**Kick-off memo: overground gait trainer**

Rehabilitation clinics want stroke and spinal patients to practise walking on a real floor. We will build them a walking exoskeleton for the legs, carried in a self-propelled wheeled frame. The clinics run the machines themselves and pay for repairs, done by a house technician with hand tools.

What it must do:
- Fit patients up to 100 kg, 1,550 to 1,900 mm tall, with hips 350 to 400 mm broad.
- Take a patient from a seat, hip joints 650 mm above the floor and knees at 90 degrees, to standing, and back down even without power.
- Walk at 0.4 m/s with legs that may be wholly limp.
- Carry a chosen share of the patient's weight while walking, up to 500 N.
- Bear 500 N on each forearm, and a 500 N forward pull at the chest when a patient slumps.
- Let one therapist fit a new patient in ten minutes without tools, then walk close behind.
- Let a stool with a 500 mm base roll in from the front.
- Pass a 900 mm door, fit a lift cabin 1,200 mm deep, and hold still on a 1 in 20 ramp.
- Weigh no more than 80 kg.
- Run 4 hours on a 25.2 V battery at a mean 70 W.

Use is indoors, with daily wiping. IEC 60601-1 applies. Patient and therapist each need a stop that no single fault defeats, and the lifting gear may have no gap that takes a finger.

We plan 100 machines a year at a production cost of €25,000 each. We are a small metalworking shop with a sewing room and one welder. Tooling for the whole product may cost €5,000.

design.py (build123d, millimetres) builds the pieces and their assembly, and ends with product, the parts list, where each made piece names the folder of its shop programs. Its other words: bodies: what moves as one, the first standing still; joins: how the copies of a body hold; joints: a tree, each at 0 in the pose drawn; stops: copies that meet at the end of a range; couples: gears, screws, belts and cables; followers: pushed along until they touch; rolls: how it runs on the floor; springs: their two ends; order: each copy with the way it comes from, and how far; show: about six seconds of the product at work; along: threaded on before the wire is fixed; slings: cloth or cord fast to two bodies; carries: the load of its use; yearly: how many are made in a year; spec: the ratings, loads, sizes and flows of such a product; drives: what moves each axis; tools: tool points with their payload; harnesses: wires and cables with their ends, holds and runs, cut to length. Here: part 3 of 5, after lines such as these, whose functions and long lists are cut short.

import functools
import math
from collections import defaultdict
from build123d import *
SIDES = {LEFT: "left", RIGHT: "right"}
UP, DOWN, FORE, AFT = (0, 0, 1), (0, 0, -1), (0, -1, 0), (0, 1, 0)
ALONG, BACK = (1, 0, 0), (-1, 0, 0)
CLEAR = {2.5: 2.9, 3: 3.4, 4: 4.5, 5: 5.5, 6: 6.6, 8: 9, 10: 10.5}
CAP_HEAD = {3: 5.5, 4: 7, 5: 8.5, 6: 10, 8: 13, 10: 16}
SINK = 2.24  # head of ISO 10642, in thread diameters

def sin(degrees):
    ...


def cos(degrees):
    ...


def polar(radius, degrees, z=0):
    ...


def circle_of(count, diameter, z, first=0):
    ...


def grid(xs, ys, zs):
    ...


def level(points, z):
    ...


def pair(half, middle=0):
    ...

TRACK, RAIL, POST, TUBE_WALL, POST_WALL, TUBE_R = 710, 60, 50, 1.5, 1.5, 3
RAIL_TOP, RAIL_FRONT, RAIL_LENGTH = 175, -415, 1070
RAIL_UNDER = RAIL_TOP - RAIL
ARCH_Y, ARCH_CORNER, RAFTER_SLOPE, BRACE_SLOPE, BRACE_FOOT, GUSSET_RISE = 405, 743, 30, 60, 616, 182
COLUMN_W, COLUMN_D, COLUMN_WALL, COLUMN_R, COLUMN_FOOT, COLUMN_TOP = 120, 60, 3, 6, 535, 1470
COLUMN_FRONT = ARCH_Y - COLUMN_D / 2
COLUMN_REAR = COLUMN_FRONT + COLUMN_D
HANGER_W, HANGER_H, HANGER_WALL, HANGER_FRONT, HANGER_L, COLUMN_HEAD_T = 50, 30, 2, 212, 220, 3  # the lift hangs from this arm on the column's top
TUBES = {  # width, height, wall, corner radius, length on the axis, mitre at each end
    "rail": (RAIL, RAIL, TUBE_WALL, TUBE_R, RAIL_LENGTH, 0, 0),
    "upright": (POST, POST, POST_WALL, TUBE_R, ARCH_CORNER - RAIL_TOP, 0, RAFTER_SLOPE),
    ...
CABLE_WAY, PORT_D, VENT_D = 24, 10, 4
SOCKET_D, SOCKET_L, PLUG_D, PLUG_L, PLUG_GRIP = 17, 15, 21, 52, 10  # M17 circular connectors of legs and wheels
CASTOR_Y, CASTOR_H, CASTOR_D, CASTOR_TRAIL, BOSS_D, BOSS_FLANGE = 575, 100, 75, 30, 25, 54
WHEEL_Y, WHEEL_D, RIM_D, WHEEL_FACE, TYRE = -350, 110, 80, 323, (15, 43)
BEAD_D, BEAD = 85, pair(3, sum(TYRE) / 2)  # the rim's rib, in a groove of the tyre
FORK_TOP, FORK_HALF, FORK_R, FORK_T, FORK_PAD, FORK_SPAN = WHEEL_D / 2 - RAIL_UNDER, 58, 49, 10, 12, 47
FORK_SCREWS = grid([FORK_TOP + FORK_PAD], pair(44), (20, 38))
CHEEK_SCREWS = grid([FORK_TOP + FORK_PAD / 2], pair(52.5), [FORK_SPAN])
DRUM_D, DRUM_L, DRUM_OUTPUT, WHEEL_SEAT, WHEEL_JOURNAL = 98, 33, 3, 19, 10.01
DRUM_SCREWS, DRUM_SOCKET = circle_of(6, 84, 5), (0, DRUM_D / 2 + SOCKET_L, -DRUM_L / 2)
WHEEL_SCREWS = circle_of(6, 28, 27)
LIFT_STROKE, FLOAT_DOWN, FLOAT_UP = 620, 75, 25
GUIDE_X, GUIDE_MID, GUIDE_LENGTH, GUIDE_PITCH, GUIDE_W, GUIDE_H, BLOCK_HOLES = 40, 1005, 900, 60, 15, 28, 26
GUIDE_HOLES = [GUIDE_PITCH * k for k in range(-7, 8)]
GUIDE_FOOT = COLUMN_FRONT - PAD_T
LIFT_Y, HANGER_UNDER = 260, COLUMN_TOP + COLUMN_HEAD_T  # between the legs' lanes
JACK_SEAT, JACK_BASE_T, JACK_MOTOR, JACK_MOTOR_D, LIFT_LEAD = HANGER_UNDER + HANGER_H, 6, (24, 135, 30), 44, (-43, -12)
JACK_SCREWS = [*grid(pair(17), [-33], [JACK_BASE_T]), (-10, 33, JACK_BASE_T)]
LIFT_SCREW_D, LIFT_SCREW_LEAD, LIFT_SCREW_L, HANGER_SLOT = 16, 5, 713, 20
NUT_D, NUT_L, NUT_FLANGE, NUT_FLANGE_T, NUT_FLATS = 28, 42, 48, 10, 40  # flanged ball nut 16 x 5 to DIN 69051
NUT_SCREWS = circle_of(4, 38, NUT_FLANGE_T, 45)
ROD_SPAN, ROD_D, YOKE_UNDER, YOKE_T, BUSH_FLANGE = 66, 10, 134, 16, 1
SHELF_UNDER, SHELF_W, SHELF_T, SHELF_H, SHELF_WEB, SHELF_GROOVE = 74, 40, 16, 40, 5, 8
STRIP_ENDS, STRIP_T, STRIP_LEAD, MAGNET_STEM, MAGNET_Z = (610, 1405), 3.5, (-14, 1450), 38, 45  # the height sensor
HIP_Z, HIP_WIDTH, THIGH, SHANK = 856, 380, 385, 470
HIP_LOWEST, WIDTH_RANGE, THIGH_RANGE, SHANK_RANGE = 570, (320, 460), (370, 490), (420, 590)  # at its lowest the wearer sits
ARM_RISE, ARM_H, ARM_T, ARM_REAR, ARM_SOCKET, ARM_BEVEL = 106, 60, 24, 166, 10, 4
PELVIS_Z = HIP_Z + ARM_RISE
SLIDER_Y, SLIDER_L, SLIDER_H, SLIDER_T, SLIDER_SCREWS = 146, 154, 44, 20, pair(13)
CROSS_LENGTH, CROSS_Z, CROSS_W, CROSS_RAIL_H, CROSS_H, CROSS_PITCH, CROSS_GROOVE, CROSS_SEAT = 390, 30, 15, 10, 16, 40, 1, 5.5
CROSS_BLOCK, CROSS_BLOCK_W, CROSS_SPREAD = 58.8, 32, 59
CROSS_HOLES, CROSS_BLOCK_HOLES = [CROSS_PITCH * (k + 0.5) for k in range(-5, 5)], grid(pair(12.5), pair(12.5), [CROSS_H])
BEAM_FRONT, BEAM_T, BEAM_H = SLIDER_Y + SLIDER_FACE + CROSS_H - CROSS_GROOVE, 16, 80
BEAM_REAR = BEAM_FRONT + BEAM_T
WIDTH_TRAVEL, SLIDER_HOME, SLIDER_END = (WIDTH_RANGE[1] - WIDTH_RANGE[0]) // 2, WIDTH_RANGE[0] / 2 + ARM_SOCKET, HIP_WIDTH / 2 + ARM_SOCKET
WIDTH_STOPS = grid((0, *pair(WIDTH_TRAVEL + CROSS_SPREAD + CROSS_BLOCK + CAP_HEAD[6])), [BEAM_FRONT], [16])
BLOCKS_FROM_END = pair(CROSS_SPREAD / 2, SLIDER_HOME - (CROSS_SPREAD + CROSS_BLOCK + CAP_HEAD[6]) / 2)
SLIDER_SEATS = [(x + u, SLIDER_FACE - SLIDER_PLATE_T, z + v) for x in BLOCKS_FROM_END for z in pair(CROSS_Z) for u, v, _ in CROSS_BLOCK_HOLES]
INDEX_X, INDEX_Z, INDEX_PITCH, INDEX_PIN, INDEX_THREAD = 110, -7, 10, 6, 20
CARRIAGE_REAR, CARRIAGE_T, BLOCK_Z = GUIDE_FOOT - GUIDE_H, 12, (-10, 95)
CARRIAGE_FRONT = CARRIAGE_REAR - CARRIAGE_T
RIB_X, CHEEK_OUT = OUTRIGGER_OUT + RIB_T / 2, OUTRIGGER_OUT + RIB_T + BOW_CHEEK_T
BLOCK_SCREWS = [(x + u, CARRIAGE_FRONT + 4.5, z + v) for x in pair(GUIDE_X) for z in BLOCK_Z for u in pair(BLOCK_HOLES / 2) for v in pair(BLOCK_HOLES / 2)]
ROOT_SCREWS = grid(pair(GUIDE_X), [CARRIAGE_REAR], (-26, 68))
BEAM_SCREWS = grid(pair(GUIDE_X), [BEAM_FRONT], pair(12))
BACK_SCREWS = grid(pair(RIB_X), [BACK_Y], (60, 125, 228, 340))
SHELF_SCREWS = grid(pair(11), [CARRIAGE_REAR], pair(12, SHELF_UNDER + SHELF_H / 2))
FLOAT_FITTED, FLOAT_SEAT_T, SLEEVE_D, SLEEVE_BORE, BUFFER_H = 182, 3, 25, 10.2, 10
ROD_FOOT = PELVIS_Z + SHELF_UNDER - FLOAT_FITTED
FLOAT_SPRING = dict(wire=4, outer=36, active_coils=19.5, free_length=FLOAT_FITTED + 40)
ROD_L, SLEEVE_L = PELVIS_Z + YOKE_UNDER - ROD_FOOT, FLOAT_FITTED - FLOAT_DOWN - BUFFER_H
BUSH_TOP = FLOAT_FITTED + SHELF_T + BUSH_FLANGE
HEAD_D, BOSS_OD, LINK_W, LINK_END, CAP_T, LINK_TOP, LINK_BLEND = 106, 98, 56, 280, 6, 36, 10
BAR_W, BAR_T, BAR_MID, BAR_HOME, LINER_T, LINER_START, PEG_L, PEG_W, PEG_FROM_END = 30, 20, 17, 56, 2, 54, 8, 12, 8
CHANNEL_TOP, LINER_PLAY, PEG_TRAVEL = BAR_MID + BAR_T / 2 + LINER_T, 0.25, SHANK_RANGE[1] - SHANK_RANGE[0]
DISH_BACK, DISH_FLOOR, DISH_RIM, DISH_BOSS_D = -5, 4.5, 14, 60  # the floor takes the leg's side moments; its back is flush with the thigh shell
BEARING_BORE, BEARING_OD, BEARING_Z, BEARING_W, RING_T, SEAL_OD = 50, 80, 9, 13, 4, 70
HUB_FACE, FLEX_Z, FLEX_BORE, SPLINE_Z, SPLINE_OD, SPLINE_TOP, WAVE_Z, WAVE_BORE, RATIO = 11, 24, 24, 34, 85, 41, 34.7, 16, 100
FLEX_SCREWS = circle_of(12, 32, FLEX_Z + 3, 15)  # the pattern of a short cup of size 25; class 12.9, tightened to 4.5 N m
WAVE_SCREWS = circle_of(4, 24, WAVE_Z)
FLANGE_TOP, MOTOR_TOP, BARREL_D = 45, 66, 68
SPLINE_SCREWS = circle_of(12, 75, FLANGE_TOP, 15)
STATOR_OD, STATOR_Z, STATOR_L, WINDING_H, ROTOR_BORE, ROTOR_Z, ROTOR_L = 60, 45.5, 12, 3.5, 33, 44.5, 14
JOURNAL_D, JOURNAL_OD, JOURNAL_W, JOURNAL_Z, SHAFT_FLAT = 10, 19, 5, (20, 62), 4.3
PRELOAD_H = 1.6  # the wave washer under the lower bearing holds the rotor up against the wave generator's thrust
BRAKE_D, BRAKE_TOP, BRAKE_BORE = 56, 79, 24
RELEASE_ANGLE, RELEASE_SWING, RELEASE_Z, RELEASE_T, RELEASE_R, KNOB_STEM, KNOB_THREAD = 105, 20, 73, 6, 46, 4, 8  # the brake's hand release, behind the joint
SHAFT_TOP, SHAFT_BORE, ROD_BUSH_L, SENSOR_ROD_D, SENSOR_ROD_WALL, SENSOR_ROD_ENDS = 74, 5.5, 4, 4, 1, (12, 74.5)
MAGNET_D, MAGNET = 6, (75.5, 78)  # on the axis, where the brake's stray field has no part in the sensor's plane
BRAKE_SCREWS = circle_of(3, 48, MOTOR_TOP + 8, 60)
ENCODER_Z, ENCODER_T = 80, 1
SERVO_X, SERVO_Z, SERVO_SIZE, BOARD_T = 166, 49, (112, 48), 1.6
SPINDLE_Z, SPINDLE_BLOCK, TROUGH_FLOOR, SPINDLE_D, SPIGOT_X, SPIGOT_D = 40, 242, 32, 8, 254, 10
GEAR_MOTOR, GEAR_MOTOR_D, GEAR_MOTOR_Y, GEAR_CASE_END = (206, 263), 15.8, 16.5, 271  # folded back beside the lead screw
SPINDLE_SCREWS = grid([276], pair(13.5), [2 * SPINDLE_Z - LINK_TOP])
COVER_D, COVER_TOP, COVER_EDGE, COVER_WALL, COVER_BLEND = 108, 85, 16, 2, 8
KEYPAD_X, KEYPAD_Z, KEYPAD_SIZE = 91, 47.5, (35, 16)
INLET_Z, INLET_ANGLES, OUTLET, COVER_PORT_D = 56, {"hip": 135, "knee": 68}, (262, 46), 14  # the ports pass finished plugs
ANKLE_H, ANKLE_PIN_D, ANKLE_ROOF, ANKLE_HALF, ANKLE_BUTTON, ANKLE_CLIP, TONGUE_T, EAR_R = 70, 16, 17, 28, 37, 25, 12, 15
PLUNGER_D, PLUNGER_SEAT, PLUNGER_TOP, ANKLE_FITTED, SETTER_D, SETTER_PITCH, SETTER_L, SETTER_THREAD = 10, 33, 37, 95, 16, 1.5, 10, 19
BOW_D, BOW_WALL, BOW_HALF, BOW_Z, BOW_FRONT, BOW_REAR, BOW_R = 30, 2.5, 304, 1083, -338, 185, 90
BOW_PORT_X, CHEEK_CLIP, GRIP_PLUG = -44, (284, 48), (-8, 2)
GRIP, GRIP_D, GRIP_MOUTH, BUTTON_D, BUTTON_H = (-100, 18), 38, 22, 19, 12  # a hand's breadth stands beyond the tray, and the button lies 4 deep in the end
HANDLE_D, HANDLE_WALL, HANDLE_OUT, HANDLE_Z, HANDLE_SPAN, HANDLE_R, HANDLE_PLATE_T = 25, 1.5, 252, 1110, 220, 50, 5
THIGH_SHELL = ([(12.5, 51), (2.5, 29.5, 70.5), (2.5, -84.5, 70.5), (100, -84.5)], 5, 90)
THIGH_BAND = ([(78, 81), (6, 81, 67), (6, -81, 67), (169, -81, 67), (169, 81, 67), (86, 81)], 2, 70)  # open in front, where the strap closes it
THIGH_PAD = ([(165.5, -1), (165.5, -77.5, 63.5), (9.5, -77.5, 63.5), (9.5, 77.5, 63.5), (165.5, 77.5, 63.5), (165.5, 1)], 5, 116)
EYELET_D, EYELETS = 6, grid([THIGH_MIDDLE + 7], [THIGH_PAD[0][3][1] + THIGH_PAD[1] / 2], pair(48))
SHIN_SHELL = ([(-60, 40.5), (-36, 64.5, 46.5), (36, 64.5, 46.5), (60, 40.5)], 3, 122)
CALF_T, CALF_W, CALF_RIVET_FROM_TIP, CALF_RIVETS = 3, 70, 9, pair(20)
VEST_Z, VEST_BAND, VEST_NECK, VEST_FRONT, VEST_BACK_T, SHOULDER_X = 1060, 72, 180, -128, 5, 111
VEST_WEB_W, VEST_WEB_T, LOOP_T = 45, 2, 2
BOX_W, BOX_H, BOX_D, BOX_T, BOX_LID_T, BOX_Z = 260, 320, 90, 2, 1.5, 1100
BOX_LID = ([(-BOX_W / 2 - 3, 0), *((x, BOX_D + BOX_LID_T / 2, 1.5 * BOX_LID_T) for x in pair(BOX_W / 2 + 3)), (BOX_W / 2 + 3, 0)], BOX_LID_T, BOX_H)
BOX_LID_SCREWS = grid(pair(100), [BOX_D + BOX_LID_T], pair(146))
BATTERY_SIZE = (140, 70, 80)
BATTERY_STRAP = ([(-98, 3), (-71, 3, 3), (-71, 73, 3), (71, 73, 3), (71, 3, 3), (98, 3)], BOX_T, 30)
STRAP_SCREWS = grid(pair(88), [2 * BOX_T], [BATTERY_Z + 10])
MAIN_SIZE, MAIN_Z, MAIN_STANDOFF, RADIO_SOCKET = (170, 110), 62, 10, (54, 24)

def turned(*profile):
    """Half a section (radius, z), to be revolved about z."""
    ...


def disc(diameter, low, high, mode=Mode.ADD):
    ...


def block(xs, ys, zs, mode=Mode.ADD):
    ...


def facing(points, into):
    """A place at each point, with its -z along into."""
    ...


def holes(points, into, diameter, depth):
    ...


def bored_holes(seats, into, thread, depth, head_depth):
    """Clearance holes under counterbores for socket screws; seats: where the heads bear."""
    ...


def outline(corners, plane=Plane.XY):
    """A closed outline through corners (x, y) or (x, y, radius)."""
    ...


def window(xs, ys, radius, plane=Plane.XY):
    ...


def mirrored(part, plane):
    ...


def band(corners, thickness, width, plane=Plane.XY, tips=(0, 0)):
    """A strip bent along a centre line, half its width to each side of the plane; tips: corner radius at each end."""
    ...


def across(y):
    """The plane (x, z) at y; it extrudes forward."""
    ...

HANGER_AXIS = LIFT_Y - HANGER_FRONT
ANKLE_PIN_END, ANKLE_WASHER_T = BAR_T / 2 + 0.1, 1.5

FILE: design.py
def make_box_lid():
    with BuildPart() as lid:
        add(band(*BOX_LID, tips=(3, 3)))
        holes(BOX_LID_SCREWS, FORE, CLEAR[4], BOX_LID_T)
        with BuildSketch(across(BOX_D + BOX_LID_T)):  # vents
            with Locations(*[(x, z + 10 * k) for x in pair(45) for z in (-70, 80) for k in range(4)]):
                SlotOverall(60, 4)
        extrude(amount=BOX_LID_T, mode=Mode.SUBTRACT)
    return lid.part


def make_battery_strap():
    with BuildPart() as strap:
        add(band(*BATTERY_STRAP, tips=(3, 3)))
        holes(level(STRAP_SCREWS, 0), FORE, CLEAR[4], BOX_T)
    return strap.part


# ---- Bought parts

# Every screw in a metal thread is set with medium thread locker, which also seals the through holes of the joints; it is not drawn
SCREWS = {
    "Fork screw": ("ISO4762", 6, 20), "Wheel motor screw": ("ISO4762", 4, 12), "Wheel screw": ("ISO4762", 4, 30), "Cheek screw": ("ISO7380", 5, 20),
    "Guide rail screw": ("ISO4762", 4, 16), "Guide block screw": ("ISO4762", 4, 12), "Outrigger screw": ("ISO10642", 8, 25), "Float rod screw": ("ISO4762", 6, 30),
    "Shelf screw": ("ISO4762", 6, 25), "Spring seat screw": ("ISO4762", 6, 16), "Beam screw": ("ISO10642", 8, 30), "Hip arm screw": ("ISO10642", 8, 30),
    "Cross rail screw": ("ISO4762", 3, 12), "Slider screw": ("ISO4762", 3, 12), "Width stop screw": ("ISO4762", 6, 16),
    "Actuator screw": ("ISO4762", 4, 10), "Lift nut screw": ("ISO4762", 5, 25), "Shroud screw": ("ISO7380", 3, 6), "Shroud foot screw": ("ISO7380", 3, 8),
    "Back plate screw": ("ISO10642", 4, 12), "Bow screw": ("ISO4762", 10, 30), "Tray screw": ("ISO10642", 4, 10),
    "Handle screw": ("ISO7380", 4, 10), "Box screw": ("ISO7380", 4, 6), "Main board screw": ("ISO7380", 3, 6),
    "Cheek clip screw": ("ISO7380", 4, 6), "Clip screw": ("ISO7380", 5, 10), "Vest screw": ("ISO7380", 5, 20), "Heel screw": ("ISO10642", 4, 16),
    "Output screw": ("ISO4762", 5, 20), "Ring screw": ("ISO10642", 3, 10), "Flexspline screw": ("ISO4762", 4, 10), "Wave generator screw": ("ISO4762", 3, 12),
    "Spline screw": ("ISO4762", 3, 20), "Brake screw": ("ISO7380", 2.5, 12), "Board screw": ("ISO7380", 2.5, 20), "Lid screw": ("ISO10642", 4, 12),
    "Cap screw": ("ISO10642", 3, 12), "Length drive screw": ("ISO4762", 3, 14), "Cover screw": ("ISO10642", 3, 40), "Ankle screw": ("ISO7380", 6, 12),
    "Ankle clip screw": ("ISO7380", 4, 6), "Stirrup screw": ("ISO10642", 5, 20), "Cuff screw": ("ISO10642", 4, 10), "Shin arm screw": ("ISO7380", 5, 25), "Shin shell screw": ("ISO10642", 4, 12),
}
BUTTON_HEAD = {2.5: 4.7, 3: 5.7, 4: 7.6, 5: 9.5, 6: 10.5}


def make_screw(name):
    kind, d, length = SCREWS[name]
    r = d / 2
    if kind == "ISO4762":
        head = [(r, 0), (CAP_HEAD[d] / 2, 0), (CAP_HEAD[d] / 2, d), (0, d)]
    elif kind == "ISO7380":
        rim = BUTTON_HEAD[d] / 2
        head = [(r, 0), (rim, 0), (rim, 0.08 * d), (0.9 * rim, 0.22 * d), (0.45 * rim, 0.55 * d), (0, 0.55 * d)]
    else:
        head = [(r, r - SINK * r), (SINK * r, 0), (0, 0)]
    with BuildPart() as screw:
        revolve(turned((0, -length), (r, -length), *head), Axis.Z)
        with BuildSketch(Plane.XY.offset(head[-1][1])):
            RegularPolygon(0.36 * d, 6)
        extrude(amount=-0.4 * d, mode=Mode.SUBTRACT)
    return screw.part


def ring(bore, outer, low, high):
    with BuildPart() as part:
        disc(outer, low, high)
        disc(bore, low, high, Mode.SUBTRACT)
    return part.part


def hexagon(flats):
    with BuildSketch() as section:
        RegularPolygon(flats / 2, 6, major_radius=False)
    return section.sketch


def make_clinch_nut():
    with BuildPart() as nut:
        revolve(turned((2, -0.9), (2.7, -0.9), (2.7, 0), (3.95, 0), (3.95, 2), (2, 2)), Axis.Z)
    return nut.part


def make_standoff():
    return ring(3, 4.2, 0, MAIN_STANDOFF)


def make_cover_insert():
    return ring(3, 4, -6, 0)


def make_spring_seat_washer():
    return ring(6.4, FLOAT_SPRING["outer"], 0, FLOAT_SEAT_T)


def make_float_buffer():
    return ring(ROD_D + 0.5, SLEEVE_D, 0, BUFFER_H)


def make_height_sensor():
    with BuildPart() as strip:
        block(pair(11), (-STRIP_T, 0), (0, STRIP_ENDS[1] - STRIP_ENDS[0]))
    return strip.part


def make_height_magnet():
    with BuildPart() as magnet:
        disc(8, 0, MAGNET_STEM)
    return magnet.part


def make_height_magnet_nut():
    with BuildPart() as nut:
        extrude(hexagon(13), 4)
        disc(8, 0, 4, Mode.SUBTRACT)
    return nut.part


def make_vest_washer():
    grip = VEST_BACK_T + VEST_WEB_T
    with BuildPart() as washer:
        revolve(turned((2.6, -grip), (3.9, -grip), (3.9, 0), (12.5, 0), (12.5, 1), (2.6, 1)), Axis.Z)
    return washer.part


def tubular_rivet(grip):
    with BuildPart() as rivet:
        revolve(turned((0, 1 - grip), (1.75, 1 - grip), (1.75, -grip - 0.8), (3.75, -grip - 0.8), (3.75, -grip), (2.5, -grip), (2.5, 0), (6, 0), (5.5, 1), (0, 1)), Axis.Z)
    return rivet.part


def make_cuff_rivet():
    return tubular_rivet(THIGH_BAND[1] + THIGH_SHELL[1])


def make_calf_rivet():
    return tubular_rivet(CALF_T + SHIN_SHELL[1])


def make_servo_spacer():
    return ring(2.7, 5, 0, SERVO_Z - LINK_TOP)


def make_encoder_spacer():
    return ring(2.7, 5, 0, ENCODER_Z - MOTOR_TOP)


def make_float_bush():
    bore, seat = ROD_D / 2 + 0.03, ROD_D / 2 + 1.025
    with BuildPart() as bush:
        revolve(turned((bore, 0), (seat, 0), (seat, SHELF_T), (9, SHELF_T), (9, SHELF_T + BUSH_FLANGE), (bore, SHELF_T + BUSH_FLANGE)), Axis.Z)
    return bush.part


def make_rod_bush():
    return ring(SENSOR_ROD_D + 0.06, SHAFT_BORE + 0.08, SHAFT_TOP - ROD_BUSH_L, SHAFT_TOP)


def make_ankle_washer():
    return ring(6.4, 20, 0, ANKLE_WASHER_T)


def make_spring_setter():
    with BuildPart() as screw:
        disc(SETTER_D, -SETTER_L, 0)
        extrude(hexagon(8), -5, mode=Mode.SUBTRACT)
    return screw.part


def make_ankle_bush():
    return ring(ANKLE_PIN_D, ANKLE_PIN_D + 2.04, *pair(TONGUE_T / 2))


def tube_plug(width, height, wall, radius):
    with BuildPart() as plug:
        extrude(window(pair(width / 2), pair(height / 2), radius), 5)
        fillet(plug.edges().group_by(Axis.Z)[-1], 1.5)
        extrude(window(pair(width / 2 - wall), pair(height / 2 - wall), radius - wall), -10)
        extrude(window(pair(width / 2 - wall - 2), pair(height / 2 - wall - 2), 1), -10, mode=Mode.SUBTRACT)
    return plug.part


def make_rail_cap():
    return tube_plug(*TUBES["rail"][:4])


def make_hanger_cap():
    return tube_plug(*TUBES["hanger"][:4])


CASTOR_AXLE = (CASTOR_TRAIL, 0, CASTOR_D / 2 - CASTOR_H)


def make_castor_head():
    with BuildPart() as head:
        revolve(turned((0, -9.9), (8.5, -9.9), (8.5, -7.9), (6, -7.9), (6, -5), (22, -5), (22, -2), (20, 0), (6, 0), (6, 25), (0, 25)), Axis.Z)
    return head.part


def make_castor_fork():
    x, _, z = CASTOR_AXLE
    with BuildPart() as fork:
        extrude(outline([(-16, -5.2), (x - 4, z - 16, 10), (x + 14, z - 6, 10), (16, -5.2)], Plane.XZ), 17, both=True)
        block(pair(CASTOR_D), pair(14.5), (-CASTOR_H, -7.7), Mode.SUBTRACT)
        disc(44, -7.7, -5.2)
        extrude(outline([(8, -22), (48, -22), (56, -29), (79, -29), (79, -26), (57, -26), (49, -19), (8, -19)], Plane.XZ), 14.5, both=True)  # brake pedal
        with Locations(Location(CASTOR_AXLE, (90, 0, 0))):
            Cylinder(4, 40)
        disc(12.2, -8, 0, Mode.SUBTRACT)
    return fork.part


def make_castor_wheel():
    with BuildPart() as wheel:
        with Locations(Location(CASTOR_AXLE, (90, 0, 0))):
            Cylinder(CASTOR_D / 2, 25)
            fillet(wheel.edges().filter_by(GeomType.CIRCLE), 5)
            Cylinder(28, 25, mode=Mode.SUBTRACT)
            Cylinder(28, 12.5)
            Cylinder(9.2, 28.6)
            Cylinder(4.1, 29, mode=Mode.SUBTRACT)
    return wheel.part


def make_wheel_motor_case():
    r = DRUM_D / 2
    with BuildPart() as case:
        revolve(turned((0, -DRUM_L + 1), (r - 13, -DRUM_L + 1), (r - 12, -DRUM_L), (r - 3, -DRUM_L), (r, 3 - DRUM_L), (r, -1), (r - 1, 0), (20.1, 0), (20.1, -8), (0, -8)), Axis.Z)
        holes(level(DRUM_SCREWS, 0), DOWN, 4, 9)
        holes(circle_of(6, 83, -DRUM_L, 30), UP, 4.5, 1.5)
        for angle in range(0, 360, 60):  # screw heads round the rim
            with Locations(*facing([polar(r, angle, 7 - DRUM_L)], polar(-1, angle))):
                Cylinder(2.2, 1.6)
        with Locations(*facing([DRUM_SOCKET], FORE)):
            disc(SOCKET_D, -2 * SOCKET_L, 0)
    return case.part


def make_wheel_motor_output():
    with BuildPart() as output:
        disc(40, -7.9, DRUM_OUTPUT)
        disc(16, 0, DRUM_OUTPUT, Mode.SUBTRACT)
        holes(level(WHEEL_SCREWS, DRUM_OUTPUT), DOWN, 4, 8)
    return output.part


def make_tyre():
    (inner, outer), r = TYRE, WHEEL_D / 2
    middle, lugs, seat = (inner + outer) / 2, 36, RIM_D / 2 - 1
    with BuildPart() as tyre:
        revolve(turned((seat, inner), (r - 2, inner), (r, inner + 2), (r, middle - 0.8), (r - 2, middle - 0.8), (r - 2, middle + 0.8), (r, middle + 0.8), (r, outer - 2), (r - 2, outer), (seat, outer)), Axis.Z)
        disc(BEAD_D - 2, *BEAD, Mode.SUBTRACT)
        for row, z in enumerate(pair(7.5, middle)):
            with Locations((0, 0, z)):
                with PolarLocations(r, lugs, (row + 0.5) * 180 / lugs):
                    Box(3, 2.4, 14, mode=Mode.SUBTRACT)
    return tyre.part


def make_wheel_bearing_inner():
    return make_rotor_bearing_inner()


def make_wheel_bearing_outer():
    return make_rotor_bearing_outer()


def guide_section(width, height, play=0, groove=2):
    half, race = width / 2 + play, height - 3 * groove
    edge = [(half, 0), (half, race - 1.5 * groove), (half - groove, race - groove / 2), (half - groove, race + groove / 2), (half, race + 1.5 * groove), (half, height + play)]
    return outline(edge + [(-y, z) for y, z in reversed(edge)], Plane.YZ)


GUIDE_SEAT = 9.7


def make_guide_rail():
    with BuildPart() as rail:
        extrude(guide_section(GUIDE_W, 15), GUIDE_LENGTH / 2, both=True)
        holes(grid(GUIDE_HOLES, [0], [GUIDE_SEAT]), DOWN, 4.5, GUIDE_SEAT)
        holes(grid(GUIDE_HOLES, [0], [GUIDE_SEAT]), UP, 7.5, 6)
    return rail.part


def make_guide_block():
    with BuildPart() as carriage:
        block(pair(19.7), pair(17), (4.3, GUIDE_H))
        block(pair(30.7), pair(16.5), (4.8, GUIDE_H - 4))
        extrude(guide_section(GUIDE_W, 15, 0.05), 31, both=True, mode=Mode.SUBTRACT)
        holes(grid(pair(BLOCK_HOLES / 2), pair(BLOCK_HOLES / 2), [GUIDE_H]), DOWN, 4, 5.5)
    return carriage.part


def make_cross_rail():
    with BuildPart() as rail:
        extrude(guide_section(CROSS_W, CROSS_RAIL_H, groove=1), CROSS_LENGTH / 2, both=True)
        holes(grid(CROSS_HOLES, [0], [CROSS_SEAT]), DOWN, 3.5, CROSS_SEAT)
        holes(grid(CROSS_HOLES, [0], [CROSS_SEAT]), UP, 6, CROSS_RAIL_H)
    return rail.part


def make_cross_block():
    with BuildPart() as carriage:
        block(pair(21.7), pair(CROSS_BLOCK_W / 2), (4, CROSS_H))
        block(pair(CROSS_BLOCK / 2), pair(CROSS_BLOCK_W / 2 - 0.3), (4, CROSS_H - 0.5))
        extrude(guide_section(CROSS_W, CROSS_RAIL_H, 0.05, 1), CROSS_BLOCK, both=True, mode=Mode.SUBTRACT)
        holes(CROSS_BLOCK_HOLES, DOWN, 3, 4)
    return carriage.part


JACK_TOP, JACK_JOURNAL = 48, 12


def make_lift_actuator():
    """Base, worm gear case with the thrust bearing, and the motor, which points rearward."""
    x, end, z = JACK_MOTOR
    with BuildPart() as housing:
        extrude(window(pair(HANGER_W / 2), (-HANGER_AXIS, 42), 4), JACK_BASE_T)
        disc(HANGER_W - 2, 0, JACK_TOP)
        with Locations(Location((x, 0, z), (-90, 0, 0))):
            disc(24, -24, end)
            disc(JACK_MOTOR_D, 40, end)
        disc(JACK_JOURNAL + 0.1, 0, JACK_TOP, Mode.SUBTRACT)
        disc(30.2, 9.95, 20.05, Mode.SUBTRACT)
        holes(JACK_SCREWS, DOWN, CLEAR[4], JACK_BASE_T)
    return housing.part


def make_lift_rod():
    """The ball screw hangs from its thrust collar; the wheel on top slips the drive's brake and winds the nut down without power."""
    lowest = 4 - LIFT_SCREW_L
    with BuildPart() as rod:
        disc(60, JACK_TOP + 3, JACK_TOP + 17)
        fillet(rod.edges().filter_by(GeomType.CIRCLE), 4)
        disc(JACK_JOURNAL, -1, JACK_TOP + 3)
        disc(30, 10, 20)
        disc(LIFT_SCREW_D, -LIFT_SCREW_L, -1)
        for collar in ((-LIFT_SCREW_L, lowest), (lowest + NUT_L + LIFT_STROKE, -1)):  # the nut's stops, behind the end switches
            disc(LIFT_SCREW_D + 3, *collar)
    return rod.part


def make_lift_nut():
    with BuildPart() as nut:
        disc(NUT_FLANGE, 0, NUT_FLANGE_T)
        block(pair(NUT_FLATS / 2), pair(NUT_FLANGE), (0, NUT_FLANGE_T), Mode.INTERSECT)
        disc(NUT_D, NUT_FLANGE_T - NUT_L, 0)
        disc(LIFT_SCREW_D + 0.1, -NUT_L, NUT_L, Mode.SUBTRACT)
        holes(NUT_SCREWS, DOWN, CLEAR[5], NUT_FLANGE_T)
    return nut.part


def make_index_body():
    with BuildPart() as body:
        disc(12, -INDEX_THREAD, 0)
        extrude(hexagon(14), 7)
        disc(INDEX_PIN + 0.06, -INDEX_THREAD, 7, Mode.SUBTRACT)
    return body.part


def make_index_pin():
    r, tip = INDEX_PIN / 2, -INDEX_THREAD - INDEX_PIN
    with BuildPart() as pin:
        revolve(turned((0, tip), (r - 0.5, tip), (r, tip + 0.5), (r, 7.3), (7.8, 7.3), (7.8, 15), (12.5, 21.5), (12.5, 25), (7, 30.3), (0, 31.3)), Axis.Z)
    return pin.part


ROLLER_TRACK = (64.3 / 2, 4.9 * 0.707, BEARING_W / 2)  # radius, half height and middle of the rollers' V


def make_output_bearing_outer():
    p, h, c = ROLLER_TRACK
    with BuildPart() as race:
        revolve(turned((p + 0.25, 0), (BEARING_OD / 2, 0), (BEARING_OD / 2, BEARING_W), (p + 0.25, BEARING_W), (p + 0.25, c + h), (p + 0.25 + h, c), (p + 0.25, c - h)), Axis.Z)
        chamfer(race.edges().filter_by(GeomType.CIRCLE).group_by(SortBy.RADIUS)[-1], BEARING_W * 0.05)
        with BuildSketch(Plane.XZ):  # the seam of the split ring
            with Locations((BEARING_OD / 2, c)):
                Rectangle(0.8, BEARING_W * 0.04)
        revolve(axis=Axis.Z, mode=Mode.SUBTRACT)
    return race.part


def make_output_bearing_inner():
    p, h, c = ROLLER_TRACK
    with BuildPart() as race:  # the row of rollers is one ridge
        revolve(turned((BEARING_BORE / 2, 0), (p - 0.25, 0), (p - 0.25, c - h), (p, c - h), (p + h, c), (p, c + h), (p - 0.25, c + h), (p - 0.25, BEARING_W), (BEARING_BORE / 2, BEARING_W)), Axis.Z)
        chamfer(race.edges().filter_by(GeomType.CIRCLE).group_by(SortBy.RADIUS)[0], BEARING_W * 0.05)
    return race.part


def make_output_seal():
    low, high = BEARING_Z - RING_T + 0.5, BEARING_Z - 0.5
    with BuildPart() as seal:
        revolve(turned((DISH_BOSS_D / 2 + 1, low), (SEAL_OD / 2 + 0.15, low), (SEAL_OD / 2 + 0.15, high), (SEAL_OD / 2 - 1.2, high), (SEAL_OD / 2 - 1.2, low + 1), (DISH_BOSS_D / 2 + 1.8, low + 1), (DISH_BOSS_D / 2 + 1, high), (DISH_BOSS_D / 2 - 0.3, high - 0.6)), Axis.Z)
    return seal.part


def make_housing_seal():
    with BuildPart() as seal:
        with Locations((0, 0, LINK_TOP + 0.6)):
            Torus(SPLINE_OD / 2 + 0.75, 0.75)
    return seal.part


def make_circular_spline():
    with BuildPart() as spline:
        add(ring(63.6, SPLINE_OD, SPLINE_Z, SPLINE_TOP))
        holes(SPLINE_SCREWS, DOWN, 3.5, FLANGE_TOP)
    return spline.part


def make_flexspline():
    with BuildPart() as cup:
        revolve(turned((FLEX_BORE / 2, FLEX_Z), (20, FLEX_Z), (20, FLEX_Z + 1), (30, FLEX_Z + 1), (31.2, FLEX_Z + 2.5), (31.2, SPLINE_Z - 0.5), (31.5, SPLINE_Z), (31.5, SPLINE_TOP), (30.5, SPLINE_TOP),
                       (30.5, FLEX_Z + 2.8), (29.6, FLEX_Z + 1.7), (20, FLEX_Z + 1.7), (20, FLEX_Z + 3), (FLEX_BORE / 2, FLEX_Z + 3)), Axis.Z)
        holes(FLEX_SCREWS, DOWN, CLEAR[4], 3)
    return cup.part


def make_wave_generator():
    with BuildPart() as plug:
        add(ring(WAVE_BORE, 60.8, WAVE_Z, SPLINE_TOP))
        add(ring(49, 55, WAVE_Z + 4, SPLINE_TOP), mode=Mode.SUBTRACT)
        holes(WAVE_SCREWS, UP, CLEAR[3], 7)
    return plug.part


def make_motor_stator():
    r, top = STATOR_OD / 2, STATOR_Z + STATOR_L
    with BuildPart() as stator:
        revolve(turned((21.5, STATOR_Z), (22.8, STATOR_Z), (22.8, STATOR_Z - WINDING_H), (r - 1.8, STATOR_Z - WINDING_H), (r - 1.8, STATOR_Z), (r, STATOR_Z),
                       (r, top), (r - 1.8, top), (r - 1.8, top + WINDING_H), (22.8, top + WINDING_H), (22.8, top), (21.5, top)), Axis.Z)
    return stator.part


def make_motor_rotor():
    return ring(ROTOR_BORE, 41.8, ROTOR_Z, ROTOR_Z + ROTOR_L)


def make_rotor_bearing_inner():
    return ring(JOURNAL_D, 12.9, 0, JOURNAL_W)


def make_rotor_bearing_outer():
    return ring(13.1, JOURNAL_OD, 0, JOURNAL_W)


def make_preload_washer():
    """The room that its waves take when fitted."""
    return ring(15, JOURNAL_OD - 0.2, -PRELOAD_H, 0)


BRAKE_DISC = (JOURNAL_Z[1] + JOURNAL_W + 2.5, SHAFT_TOP)

def make_brake_body():
    with BuildPart() as brake:
        add(ring(BRAKE_BORE, BRAKE_D, MOTOR_TOP, BRAKE_TOP))
        disc(41, BRAKE_DISC[1] - 2.1, BRAKE_DISC[1] + 0.1, Mode.SUBTRACT)
        bored_holes(BRAKE_SCREWS, DOWN, 2.5, 12, 5)
        add(ring(BRAKE_D - 2.6, BRAKE_D, *pair(RELEASE_T / 2 + 0.1, RELEASE_Z)), mode=Mode.SUBTRACT)
    return brake.part


def make_brake_lever():
    """The brake's cam ring lifts the armature, and stays in a notch at each end of its swing; the cams are inside"""
    with BuildPart() as lever:
        disc(BRAKE_D, *pair(RELEASE_T / 2, RELEASE_Z))
        block((0, RELEASE_R), pair(3.5), pair(RELEASE_T / 2, RELEASE_Z))
        disc(BRAKE_D - 2.4, MOTOR_TOP, BRAKE_TOP, Mode.SUBTRACT)
        holes([(RELEASE_R, 0, RELEASE_Z)], BACK, KNOB_STEM, KNOB_THREAD + 2)
    return lever.part


def make_release_knob():
    with BuildPart() as knob:
        disc(16, 11, 25)
        fillet(knob.edges().filter_by(GeomType.CIRCLE), 5)
        disc(KNOB_STEM, -KNOB_THREAD, 11)
    return knob.part


def make_brake_disc():
    with BuildPart() as rotor:
        disc(18, *BRAKE_DISC)
        disc(40, BRAKE_DISC[1] - 2, BRAKE_DISC[1])
        disc(JOURNAL_D + 0.04, *BRAKE_DISC, Mode.SUBTRACT)
        block((SHAFT_FLAT + 0.02, 6), pair(3), BRAKE_DISC)
    return rotor.part


def make_output_magnet():
    with BuildPart() as magnet:
        disc(MAGNET_D, *MAGNET)
    return magnet.part


def make_length_drive():
    """Lead screw, thrust block with a spigot on each face, gear case and gear motor; turned over, it fits the other leg."""
    along = lambda x: Plane.YZ.offset(x)
    with BuildPart() as drive:
        for diameter, y, (start, end) in ((SPINDLE_D, 0, (BAR_HOME - 1, SPINDLE_BLOCK)), (GEAR_MOTOR_D, -GEAR_MOTOR_Y, GEAR_MOTOR)):
            with BuildSketch(along(start)):
                with Locations((y, SPINDLE_Z)):
                    Circle(diameter / 2)
            extrude(amount=end - start)
        with BuildSketch(along(GEAR_MOTOR[1])):
            with Locations((-GEAR_MOTOR_Y / 2, SPINDLE_Z)):
                SlotCenterToCenter(GEAR_MOTOR_Y, GEAR_MOTOR_D)
        extrude(amount=GEAR_CASE_END - GEAR_MOTOR[1])
        block((SPINDLE_BLOCK, GEAR_CASE_END), pair(8), pair(GEAR_MOTOR_D / 2, SPINDLE_Z))
        with Locations((SPIGOT_X, 0)):
            disc(SPIGOT_D - 0.04, *pair(SPINDLE_Z - CHANNEL_TOP - 0.3, SPINDLE_Z))
        block((GEAR_CASE_END, LINK_END - 0.5), pair(18), (LINK_TOP, SPINDLE_SCREWS[0][2]))
        holes(SPINDLE_SCREWS, DOWN, CLEAR[3], SPINDLE_Z)
    return drive.part


def make_length_nut():
    with BuildPart() as nut:
        block(pair(7), pair(7), (TROUGH_FLOOR + 1, SPINDLE_Z + 5.5))
        extrude(window(pair(PEG_L / 2 - 0.05), pair(PEG_W / 2 - 0.05), 3.5, Plane.XY.offset(SPINDLE_Z)), BAR_MID + 3 - SPINDLE_Z)
        holes([(-7, 0, SPINDLE_Z)], ALONG, SPINDLE_D + 0.1, 14)
    return nut.part


def make_key_pad():
    with BuildPart() as pad:
        with BuildSketch():
            SlotOverall(*KEYPAD_SIZE)
        extrude(amount=1)
        with Locations(*grid(pair(8.5), [0], [1.3])):
            Cylinder(6, 1)
        with BuildSketch(Plane.XY.offset(1.8)):
            with PolarLocations(8, 2):
                RegularPolygon(3.6, 3)
        extrude(amount=0.4)
    return pad.part


def make_left_sensor_insole():
    with BuildPart() as insole:
        extrude(outline([(-40, 73, 34), (-50, -120, 100), (-46, -194, 30), (46, -194, 30), (50, -120, 100), (40, 73, 34)]), 2)
        block((36, 50), (18, 32), (0, 6))
    return insole.part


def make_right_sensor_insole():
    return mirrored(make_left_sensor_insole(), Plane.YZ)


def make_eyelet():
    r, grip = EYELET_D / 2, THIGH_PAD[1]
    with BuildPart() as eyelet:
        revolve(turned((r - 0.5, -grip - 0.5), (r + 1, -grip - 0.5), (r + 1, -grip), (r, -grip), (r, 0), (2 * r, 0), (2 * r - 1, 0.8), (r, 0.8), (r - 0.5, 0)), Axis.Z)
    return eyelet.part


def make_armrest_grip():
    """Its round end is the collar of the stop button."""
    with BuildPart() as grip:
        disc(GRIP_D, *GRIP)
        fillet(grip.edges().sort_by(Axis.Z)[-1], (GRIP_D - GRIP_MOUTH) / 2 - 0.5)
        disc(BOW_D - 0.8, GRIP[0], GRIP_PLUG[1], Mode.SUBTRACT)
        disc(GRIP_MOUTH, *GRIP, Mode.SUBTRACT)
    return grip.part


CLAMP_STUD = 25


def make_clamp_lever():
    """Its arm lifts off its teeth, and can be turned to a free place."""
    with BuildPart() as lever:
        disc(5, -CLAMP_STUD, 0)
        disc(8.5, 0, 4)
        disc(13, 4, 26)
        extrude(window((0, 45), pair(4.5), 4, Plane.XY.offset(19)), 7)
    return lever.part


def make_handle_grip():
    return ring(HANDLE_D + 0.1, HANDLE_D + 7, *pair(HANDLE_SPAN / 2 - HANDLE_R))


def grommet(bore, wall=2, hole=PORT_D):
    r = hole / 2
    with BuildPart() as part:
        revolve(turned((bore / 2, -wall - 2), (r - 0.5, -wall - 2), (r + 0.8, -wall - 0.5), (r + 0.8, -wall), (r, -wall), (r, 0), (r + 1.5, 0), (r + 1.5, 1), (r, 2), (bore / 2, 2)), Axis.Z)
    return part.part


LEG_CABLE_D, THIN_CABLE_D = 6, 3


def make_cable_grommet():
    return grommet(LEG_CABLE_D)


def make_rail_grommet():
    return grommet(LEG_CABLE_D, TUBE_WALL)


def make_column_grommet():
    return grommet(LEG_CABLE_D, COLUMN_WALL)


def make_small_grommet():
    return grommet(THIN_CABLE_D)


def make_small_tube_grommet():
    return grommet(THIN_CABLE_D, COLUMN_WALL)


def make_slit_grommet():
    return grommet(LEG_CABLE_D, COVER_WALL, COVER_PORT_D)


def make_small_slit_grommet():
    return grommet(THIN_CABLE_D, COVER_WALL, COVER_PORT_D)


def make_blind_grommet():
    return grommet(0, COVER_WALL, COVER_PORT_D)


def make_leg_socket():
    with BuildPart() as body:
        disc(16, -10, 0)
        extrude(hexagon(20), 4)
        disc(SOCKET_D, 0, SOCKET_L)
    return body.part


def make_leg_socket_nut():
    return ring(16, 21, -6, -2)


def make_power_plug():
    """From the face of its socket."""
    r = PLUG_D / 2
    with BuildPart() as plug:
        revolve(turned((0, 0), (SOCKET_D / 2, 0), (SOCKET_D / 2, -PLUG_GRIP), (r, -PLUG_GRIP), (r, 6), (r - 1.5, 7), (r - 1.5, 32), (5, PLUG_L - PLUG_GRIP), (0, PLUG_L - PLUG_GRIP)), Axis.Z)
    return plug.part


def clip_eye(cable):
    return (cable / 2 + 7, 0, cable / 2 + 1)


def p_clip(cable, screw):
    x, _, z = clip_eye(cable)
    with BuildPart() as clip:
        block((-5, x), pair(5), (0, 2))
        with Locations(Location((x, 0, z), (90, 0, 0))):
            Cylinder(cable / 2 + 1, 10)
            Cylinder(cable / 2, 10, mode=Mode.SUBTRACT)
        disc(screw + 0.3, 0, 2, Mode.SUBTRACT)
    return clip.part


def make_cable_clip():
    return p_clip(LEG_CABLE_D, 5)


def make_small_cable_clip():
    return p_clip(THIN_CABLE_D, 4)


def make_battery():
    with BuildPart() as pack:
        Box(*BATTERY_SIZE)
        fillet(pack.edges(), 4)
    return pack.part


def stop_button(head, crown):
    """head: its section above the panel."""
    with BuildPart() as button:
        revolve(turned((0, -28), (7.4, -28), (7.4, -9.5), (8, -9.5), (8, 0), *head), Axis.Z)
        fillet(button.edges().sort_by(Axis.Z)[-1], crown)
    return button.part


def make_stop_button():
    return stop_button([(10, 0), (10, 3), (6.5, 3), (6.5, 13), (15, 13), (15, 27), (0, 27)], 7)


def make_grip_button():
    """The wearer's stop lies sunk in the end of each grip: a thumb reaches it, a hand that holds or pulls doesn't."""
    return stop_button([(BUTTON_D / 2, 0), (BUTTON_D / 2, BUTTON_H), (0, BUTTON_H)], 3)


def make_stop_button_nut():
    return ring(16, 21, -6, -2)


def make_power_switch():
    with BuildPart() as switch:
        block(pair(9.5), pair(6.35), (-11, 0))
        block(pair(10.5), pair(7.5), (0, 2))
        extrude(outline([(-8.3, 2), (8.3, 2), (8.3, 5), (-8.3, 3)], Plane.XZ), 5, both=True)
        for x in pair(3.5):
            block(pair(0.4, x), pair(2.4), (-17, -11))
    return switch.part


def make_charge_socket():
    with BuildPart() as socket:
        revolve(turned((0, -16), (5, -16), (5, -10), (6, -10), (6, 0), (7.5, 0), (7.5, 2), (2.9, 2), (2.9, -8), (1.25, -8), (1.25, 0), (0, 0)), Axis.Z)
    return socket.part


def make_charge_socket_nut():
    return ring(12, 16, -4.5, -2)


def make_aerial():
    with BuildPart() as aerial:
        disc(6.35, -10, 0)
        disc(10, 0, 28)
        fillet(aerial.edges().sort_by(Axis.Z)[-1], 3)
    return aerial.part


def make_aerial_nut():
    return ring(6.35, 9, -4, -2)


# ---- Where each copy stands, what it moves with, and when it goes in

PLACES, BODIES = defaultdict(list), defaultdict(list, frame=[])
JOINS, JOINTS, STOPS, COUPLES, FOLLOWERS, SPRINGS, DRIVES, TOOLS, WHEELS, HARNESSES, ORDER = [], [], [], [], [], [], [], [], [], [], []
WORLD = Location()
PELVIS = Pos(0, 0, PELVIS_Z)
BOX = Pos(0, COLUMN_REAR, BOX_Z)
STRIP = Pos(0, COLUMN_FRONT, STRIP_ENDS[0])
COLUMN_HEAD = Pos(0, ARCH_Y, COLUMN_TOP)
HANGER = Pos(0, HANGER_FRONT, HANGER_UNDER + HANGER_H / 2) * Rot(0, 0, 90)
JACK = Pos(0, LIFT_Y, JACK_SEAT)


def point(frame, local=(0, 0, 0)):
    return [round(v, 3) for v in (frame * Pos(*local)).position]


def way(frame, local):
    return [round(v, 6) for v in (frame * Pos(*local)).position - frame.position]


def frame_at(origin, x_dir, z_dir):
    return Plane(origin, x_dir=x_dir, z_dir=z_dir).location


def place(piece, body, frame, spots=(WORLD,)):
    """Sets copies of a piece at spots in a frame, and gives their names."""
    names = []
    for spot in spots:
        PLACES[piece].append(frame * spot)
        names.append(f"{piece}-{len(PLACES[piece])}")
    BODIES[body] += names
    return names


def step(steps, copies, frame, side, travel=60):
    steps.append({"put": copies, "from": way(frame, side), "travel": travel})


def fit(steps, piece, body, frame, side, spots=(WORLD,), travel=60):
    """Places copies, and puts them in from one side."""
    copies = place(piece, body, frame, spots)
    step(steps, copies, frame, side, travel)
    return copies


def screw_in(steps, piece, body, frame, points, into):
    return fit(steps, piece, body, frame, tuple(-v for v in into), facing(points, into), SCREWS[piece][2] + 3)


def fit_group(steps, name, own_steps, frame, side, travel=60):
    steps.append({"group": name, "steps": own_steps})
    step(steps, ["@" + name], frame, side, travel)


def wrap(piece, body, frame, how="wound"):
    copies = place(piece, body, frame)
    ORDER.append({"put": copies, "in_place": how})
    return copies


def join(copies, others, kind):
    JOINS.extend([copy, other, kind] for copy in copies for other in others)


def joint(name, kind, on, moves, at, axis, limits=None, now=0, **more):
    JOINTS.append({"name": name, "type": kind, "on": on, "moves": moves, "at": list(at), "axis": list(axis), **({"range": [v - now for v in limits]} if limits else {}), **more})


def at_points(points):
    return [Pos(*p) for p in points]


def lay_out_frame():
    """The frame is MIG welded in a jig, and coated as one."""
    column = fit(ORDER, "Column", "frame", frame_at((0, ARCH_Y, COLUMN_FOOT), UP, AFT), UP)
    for side, name in SIDES.items():
        x = side * TRACK / 2
        sloping = lambda origin, slope: frame_at(origin, (-side * cos(slope), 0, sin(slope)), (0, side, 0))
        rafter = fit(ORDER, "Rafter", "frame", sloping((x, ARCH_Y, ARCH_CORNER), RAFTER_SLOPE), UP)
        upright = fit(ORDER, "Upright", "frame", sloping((x, ARCH_Y, RAIL_TOP), 90), UP)
        brace = fit(ORDER, "Brace", "frame", sloping((x - side * POST / 2, ARCH_Y, BRACE_FOOT), BRACE_SLOPE), UP)
        rail = fit(ORDER, f"{name.title()} base rail", "frame", frame_at((x, RAIL_FRONT, RAIL_TOP - RAIL / 2), AFT, UP), DOWN)
        gusset = fit(ORDER, "Gusset", "frame", frame_at((x, ARCH_Y - POST / 2 - GUSSET_RISE, RAIL_TOP), (0, 1, 1), ALONG), UP)
        boss = fit(ORDER, "Castor boss", "frame", Pos(x, CASTOR_Y, CASTOR_H), DOWN)
        join(rafter, column + upright + brace, "weld")
        join(upright, brace + rail + gusset, "weld")
        join(rail, gusset + boss, "weld")
    head = fit(ORDER, "Column head", "frame", COLUMN_HEAD, UP)
    join(head, column + fit(ORDER, "Lift hanger", "frame", HANGER, UP), "weld")
    join(fit(ORDER, "Rail pad", "frame", WORLD, FORE, [frame_at((side * GUIDE_X, COLUMN_FRONT, GUIDE_MID), (0, 0, side), FORE) for side in SIDES]), column, "weld")


def wheel_frame(side):
    return frame_at((side * WHEEL_FACE, WHEEL_Y, WHEEL_D / 2), DOWN, (side, 0, 0))


def wheel_motor_frame(side):
    """Its socket looks rearward."""
    return wheel_frame(side) * Rot(0, 0, 90 - 90 * side)


def lay_out_wheels(side):
    name, x, at = SIDES[side], side * TRACK / 2, wheel_frame(side)
    wheel, rail = f"{name} front wheel", [f"{name.title()} base rail-1"]
    fit(ORDER, "Nut plate", "frame", WORLD, FORE, [frame_at((side * WHEEL_FACE, WHEEL_Y, RAIL_UNDER + TUBE_WALL), (0, -side, 0), UP)], 130)
    fit(ORDER, "Wheel fork", "frame", at, UP, travel=80)
    screw_in(ORDER, "Fork screw", "frame", at, FORK_SCREWS, BACK)
    motor = place("Wheel motor case", "frame", wheel_motor_frame(side)) + place("Wheel motor output", wheel, at)
    step(ORDER, motor, at, DOWN)
    screw_in(ORDER, "Wheel motor screw", "frame", at, DRUM_SCREWS, DOWN)
    steps = []
    hub = fit(steps, "Wheel hub", wheel, at, UP)
    tyre = fit(steps, "Tyre", wheel, at, UP)
    join(tyre, hub, "glue")  # stretched over the ribbed rim, and bonded to it
    outside = at * Pos(0, 0, FORK_SPAN)
    rings = place("Wheel bearing outer", "frame", outside * Pos(0, 0, 1)) + place("Wheel bearing inner", wheel, outside * Pos(0, 0, 1))
    step(steps, rings, at, UP)
    join(rings[1:], hub, "press")
    fit_group(ORDER, wheel, steps, at, UP)
    screw_in(ORDER, "Wheel screw", wheel, at, WHEEL_SCREWS, DOWN)
    fit(ORDER, "Fork cheek", "frame", outside, UP)
    screw_in(ORDER, "Cheek screw", "frame", at, level(CHEEK_SCREWS, FORK_SPAN + FORK_T), DOWN)
    joint(wheel, "hinge", "frame", wheel, point(at), ALONG)
    DRIVES.append({"joint": wheel, "by": motor, "rated": 6, "peak": 12, "speed": 520, "brake": True})
    castor, swivel, roller = Pos(x, CASTOR_Y, CASTOR_H) * Rot(0, 0, -90), f"{name} castor", f"{name} castor wheel"
    parts = place("Castor head", "frame", castor) + place("Castor fork", swivel, castor) + place("Castor wheel", roller, castor)
    step(ORDER, parts, WORLD, DOWN, 30)
    joint(swivel, "hinge", "frame", swivel, point(castor), UP)
    joint(roller, "hinge", swivel, roller, point(castor, CASTOR_AXLE), ALONG)
    WHEELS.extend([[wheel, tyre[0]], [roller, parts[2]]])
    for y, out in ((RAIL_FRONT, FORE), (RAIL_FRONT + RAIL_LENGTH, AFT)):
        join(fit(ORDER, "Rail cap", "frame", frame_at((x, y, RAIL_TOP - RAIL / 2), ALONG, out), UP), rail, "press")  # it grips by ribs


def lay_out_lift():
    for x in pair(GUIDE_X):
        guide = lambda z: frame_at((x, GUIDE_FOOT, z), UP, FORE)
        fit(ORDER, "Guide rail", "frame", guide(GUIDE_MID), UP)
        screw_in(ORDER, "Guide rail screw", "frame", guide(GUIDE_MID), grid(GUIDE_HOLES, [0], [GUIDE_SEAT]), DOWN)
        for z in reversed(BLOCK_Z):
            fit(ORDER, "Guide block", "pelvis", guide(PELVIS_Z + z), BACK, travel=LIFT_STROKE)
    join(fit(ORDER, "Height sensor", "frame", STRIP, FORE), ["Column-1"], "glue")
    nut, seat = (Pos(0, LIFT_Y, z) for z in (PELVIS_Z + YOKE_UNDER + YOKE_T, ROD_FOOT))
    actuator = place("Lift actuator", "frame", JACK) + place("Lift rod", "lift screw", JACK) + place("Lift nut", "lift", nut)
    step(ORDER, actuator, WORLD, FORE, 200)
    screw_in(ORDER, "Actuator screw", "frame", JACK, JACK_SCREWS, DOWN)
    for x, out in ((0, BACK), (HANGER_L, ALONG)):
        join(fit(ORDER, "Hanger cap", "frame", HANGER * frame_at((x, 0, 0), AFT, out), UP, travel=20), ["Lift hanger-1"], "press")  # it grips by ribs
    steps, rods = [], lambda z: grid([0], pair(ROD_SPAN / 2), [z])
    fit(steps, "Carriage plate", "pelvis", PELVIS, AFT)
    fit(steps, "Height magnet", "pelvis", PELVIS, FORE, facing([(0, CARRIAGE_FRONT, MAGNET_Z)], FORE))
    fit(steps, "Height magnet nut", "pelvis", PELVIS, AFT, facing([(0, CARRIAGE_REAR, MAGNET_Z)], FORE))
    shelf = fit(steps, "Spring shelf", "pelvis", PELVIS * Pos(0, LIFT_Y, SHELF_UNDER), FORE)
    screw_in(steps, "Shelf screw", "pelvis", PELVIS, SHELF_SCREWS, FORE)
    bushes = fit(steps, "Float bush", "pelvis", seat, UP, at_points(rods(FLOAT_FITTED)))
    join(bushes, shelf, "press")
    fit(steps, "Float rod", "lift", seat, DOWN, at_points(rods(0)), ROD_L)
    buffers = fit(steps, "Float buffer", "lift", seat, DOWN, at_points(rods(SLEEVE_L)), ROD_L)
    for buffer, sleeve in zip(buffers, fit(steps, "Float sleeve", "lift", seat, DOWN, at_points(rods(0)), ROD_L)):
        join([buffer], [sleeve], "rests")
    for spring, low, high in zip(fit(steps, "Float spring", "lift", seat, DOWN, at_points(rods(0)), ROD_L), rods(0), rods(FLOAT_FITTED)):
        SPRINGS.append({"copy": spring, "from": ["lift", point(seat, low)], "to": ["pelvis", point(seat, high)]})
    fit(steps, "Spring seat washer", "lift", seat, DOWN, at_points(rods(-FLOAT_SEAT_T)))
    screw_in(steps, "Spring seat screw", "lift", seat, rods(-FLOAT_SEAT_T), UP)
    spacers = fit(steps, "Float spacer", "pelvis", seat, UP, at_points(rods(BUSH_TOP)), ROD_L)
    for spacer, bush in zip(spacers, bushes):
        join([spacer], [bush], "rests")
    yoke = fit(steps, "Lift yoke", "lift", nut * Pos(0, 0, -YOKE_T), UP)
    screw_in(steps, "Float rod screw", "lift", nut, rods(0), DOWN)
    fit(steps, "Outrigger", "pelvis", PELVIS, FORE, [Pos(x, 0, 0) for x in pair(GUIDE_X)])
    screw_in(steps, "Outrigger screw", "pelvis", PELVIS, ROOT_SCREWS, FORE)
    ORDER.extend([{"group": "carriage", "steps": steps}, {"put": ["@carriage"], "path": [[0, 0, -360], [0, -200, 0]]}])  # up over the screw's free end
    screw_in(ORDER, "Guide block screw", "pelvis", PELVIS, BLOCK_SCREWS, AFT)
    screw_in(ORDER, "Lift nut screw", "lift", nut, NUT_SCREWS, DOWN)
    joint("lift", "slide", "frame", "lift", point(nut), UP, (HIP_LOWEST, HIP_LOWEST + LIFT_STROKE), HIP_Z)
    joint("lift screw", "hinge", "frame", "lift screw", point(JACK), UP)
    STOPS.extend({"joint": "lift", "at": HIP_LOWEST + rise - HIP_Z, "between": actuator[1:]} for rise in (0, LIFT_STROKE))
    COUPLES.append({"follows": "lift screw", "drive": "lift", "ratio": -360 / LIFT_SCREW_LEAD, "between": actuator[1:], "unit": True})
    joint("float", "slide", "lift", "pelvis", point(seat, rods(FLOAT_FITTED)[0]), UP, (-FLOAT_DOWN, FLOAT_UP), after={"lift": 110})  # with the feet off the floor
    STOPS.extend([{"joint": "float", "at": -FLOAT_DOWN, "between": shelf + buffers[:1]}, {"joint": "float", "at": FLOAT_UP, "between": spacers[:1] + yoke}])
    DRIVES.append({"joint": "lift", "by": actuator[:2], "rated": 3000, "peak": 6000, "speed": 10, "brake": True})  # its worm locks itself


def lay_out_beam():
    """Gives each side's cross blocks, the inner ones first."""
    fit(ORDER, "Pelvis beam", "pelvis", PELVIS, FORE)
    screw_in(ORDER, "Beam screw", "pelvis", PELVIS, BEAM_SCREWS, AFT)
    cross, blocks = PELVIS * frame_at((0, BEAM_FRONT + CROSS_GROOVE, 0), ALONG, FORE), defaultdict(list)
    rails = at_points(grid([0], pair(CROSS_Z), [0]))
    fit(ORDER, "Cross rail", "pelvis", cross, UP, rails)
    screw_in(ORDER, "Cross rail screw", "pelvis", cross, grid(CROSS_HOLES, pair(CROSS_Z), [CROSS_SEAT]), DOWN)
    for side, name in SIDES.items():
        for x in reversed(BLOCKS_FROM_END):
            blocks[side] += fit(ORDER, "Cross block", f"{name} hip arm", cross * Pos(side * (SLIDER_END - x), 0, 0), (side, 0, 0), rails, CROSS_LENGTH / 2)
    screw_in(ORDER, "Width stop screw", "pelvis", PELVIS, WIDTH_STOPS, AFT)
    return blocks


def link_frame(side, origin, swing):
    """x down a link that is swung forward from plumb, z outward."""
    return frame_at(origin, (0, -sin(swing), -cos(swing)), (side, 0, 0))


def hip_frame(side):
    return link_frame(side, (side * HIP_WIDTH / 2, 0, HIP_Z), 0)


def slider_frame(side):
    return frame_at((side * SLIDER_END, SLIDER_Y, PELVIS_Z), (-side, 0, 0), UP)


def lay_out_hip_arm(side):
    name, steps, at, inward = SIDES[side], [], hip_frame(side), slider_frame(side)
    body = f"{name} hip arm"
    fit(steps, f"{name.title()} hip arm", body, at, UP)
    fit(steps, f"{name.title()} width slider", body, inward, ALONG)
    screw_in(steps, "Hip arm screw", body, at, [(x - ARM_RISE, side * SLIDER_Y, ARM_T) for x in SLIDER_SCREWS], DOWN)
    fit_group(ORDER, body, steps, WORLD, FORE)
    screw_in(ORDER, "Slider screw", body, inward, [(x, -side * y, z) for x, y, z in SLIDER_SEATS], (0, -side, 0))


def lay_out_width_lock(side, blocks, outer_stop):
    name = SIDES[side]
    width, lock, slider = f"{name} hip width", f"{name} index pin", [f"{name.title()} width slider-1"]
    seat = PELVIS * facing([(side * INDEX_X, BEAM_REAR, INDEX_Z)], FORE)[0]
    plunger = place("Index body", "pelvis", seat) + place("Index pin", lock, seat)
    step(ORDER, plunger, seat, UP, 30)
    joint(lock, "slide", "pelvis", lock, point(seat), AFT, (0, INDEX_PIN))
    middle = point(slider_frame(side), (sum(BLOCKS_FROM_END) / 2, 0, 0))
    joint(width, "slide", "pelvis", f"{name} hip arm", middle, (side, 0, 0), [w / 2 for w in WIDTH_RANGE], HIP_WIDTH / 2, after={lock: INDEX_PIN}, holds_by=plunger[1:] + slider)
    STOPS.extend({"joint": width, "at": (w - HIP_WIDTH) / 2, "between": meet} for w, meet in zip(WIDTH_RANGE, ([blocks[1], "Width stop screw-1"], [blocks[3], outer_stop])))


def lay_out_back():
    steps = []
    fit(steps, "Back plate", "pelvis", PELVIS, FORE)
    fit(steps, "Back rib", "pelvis", PELVIS, AFT, [Pos(x, 0, 0) for x in pair(RIB_X)])
    screw_in(steps, "Back plate screw", "pelvis", PELVIS, BACK_SCREWS, AFT)
    fit_group(ORDER, "back", steps, WORLD, UP, 100)
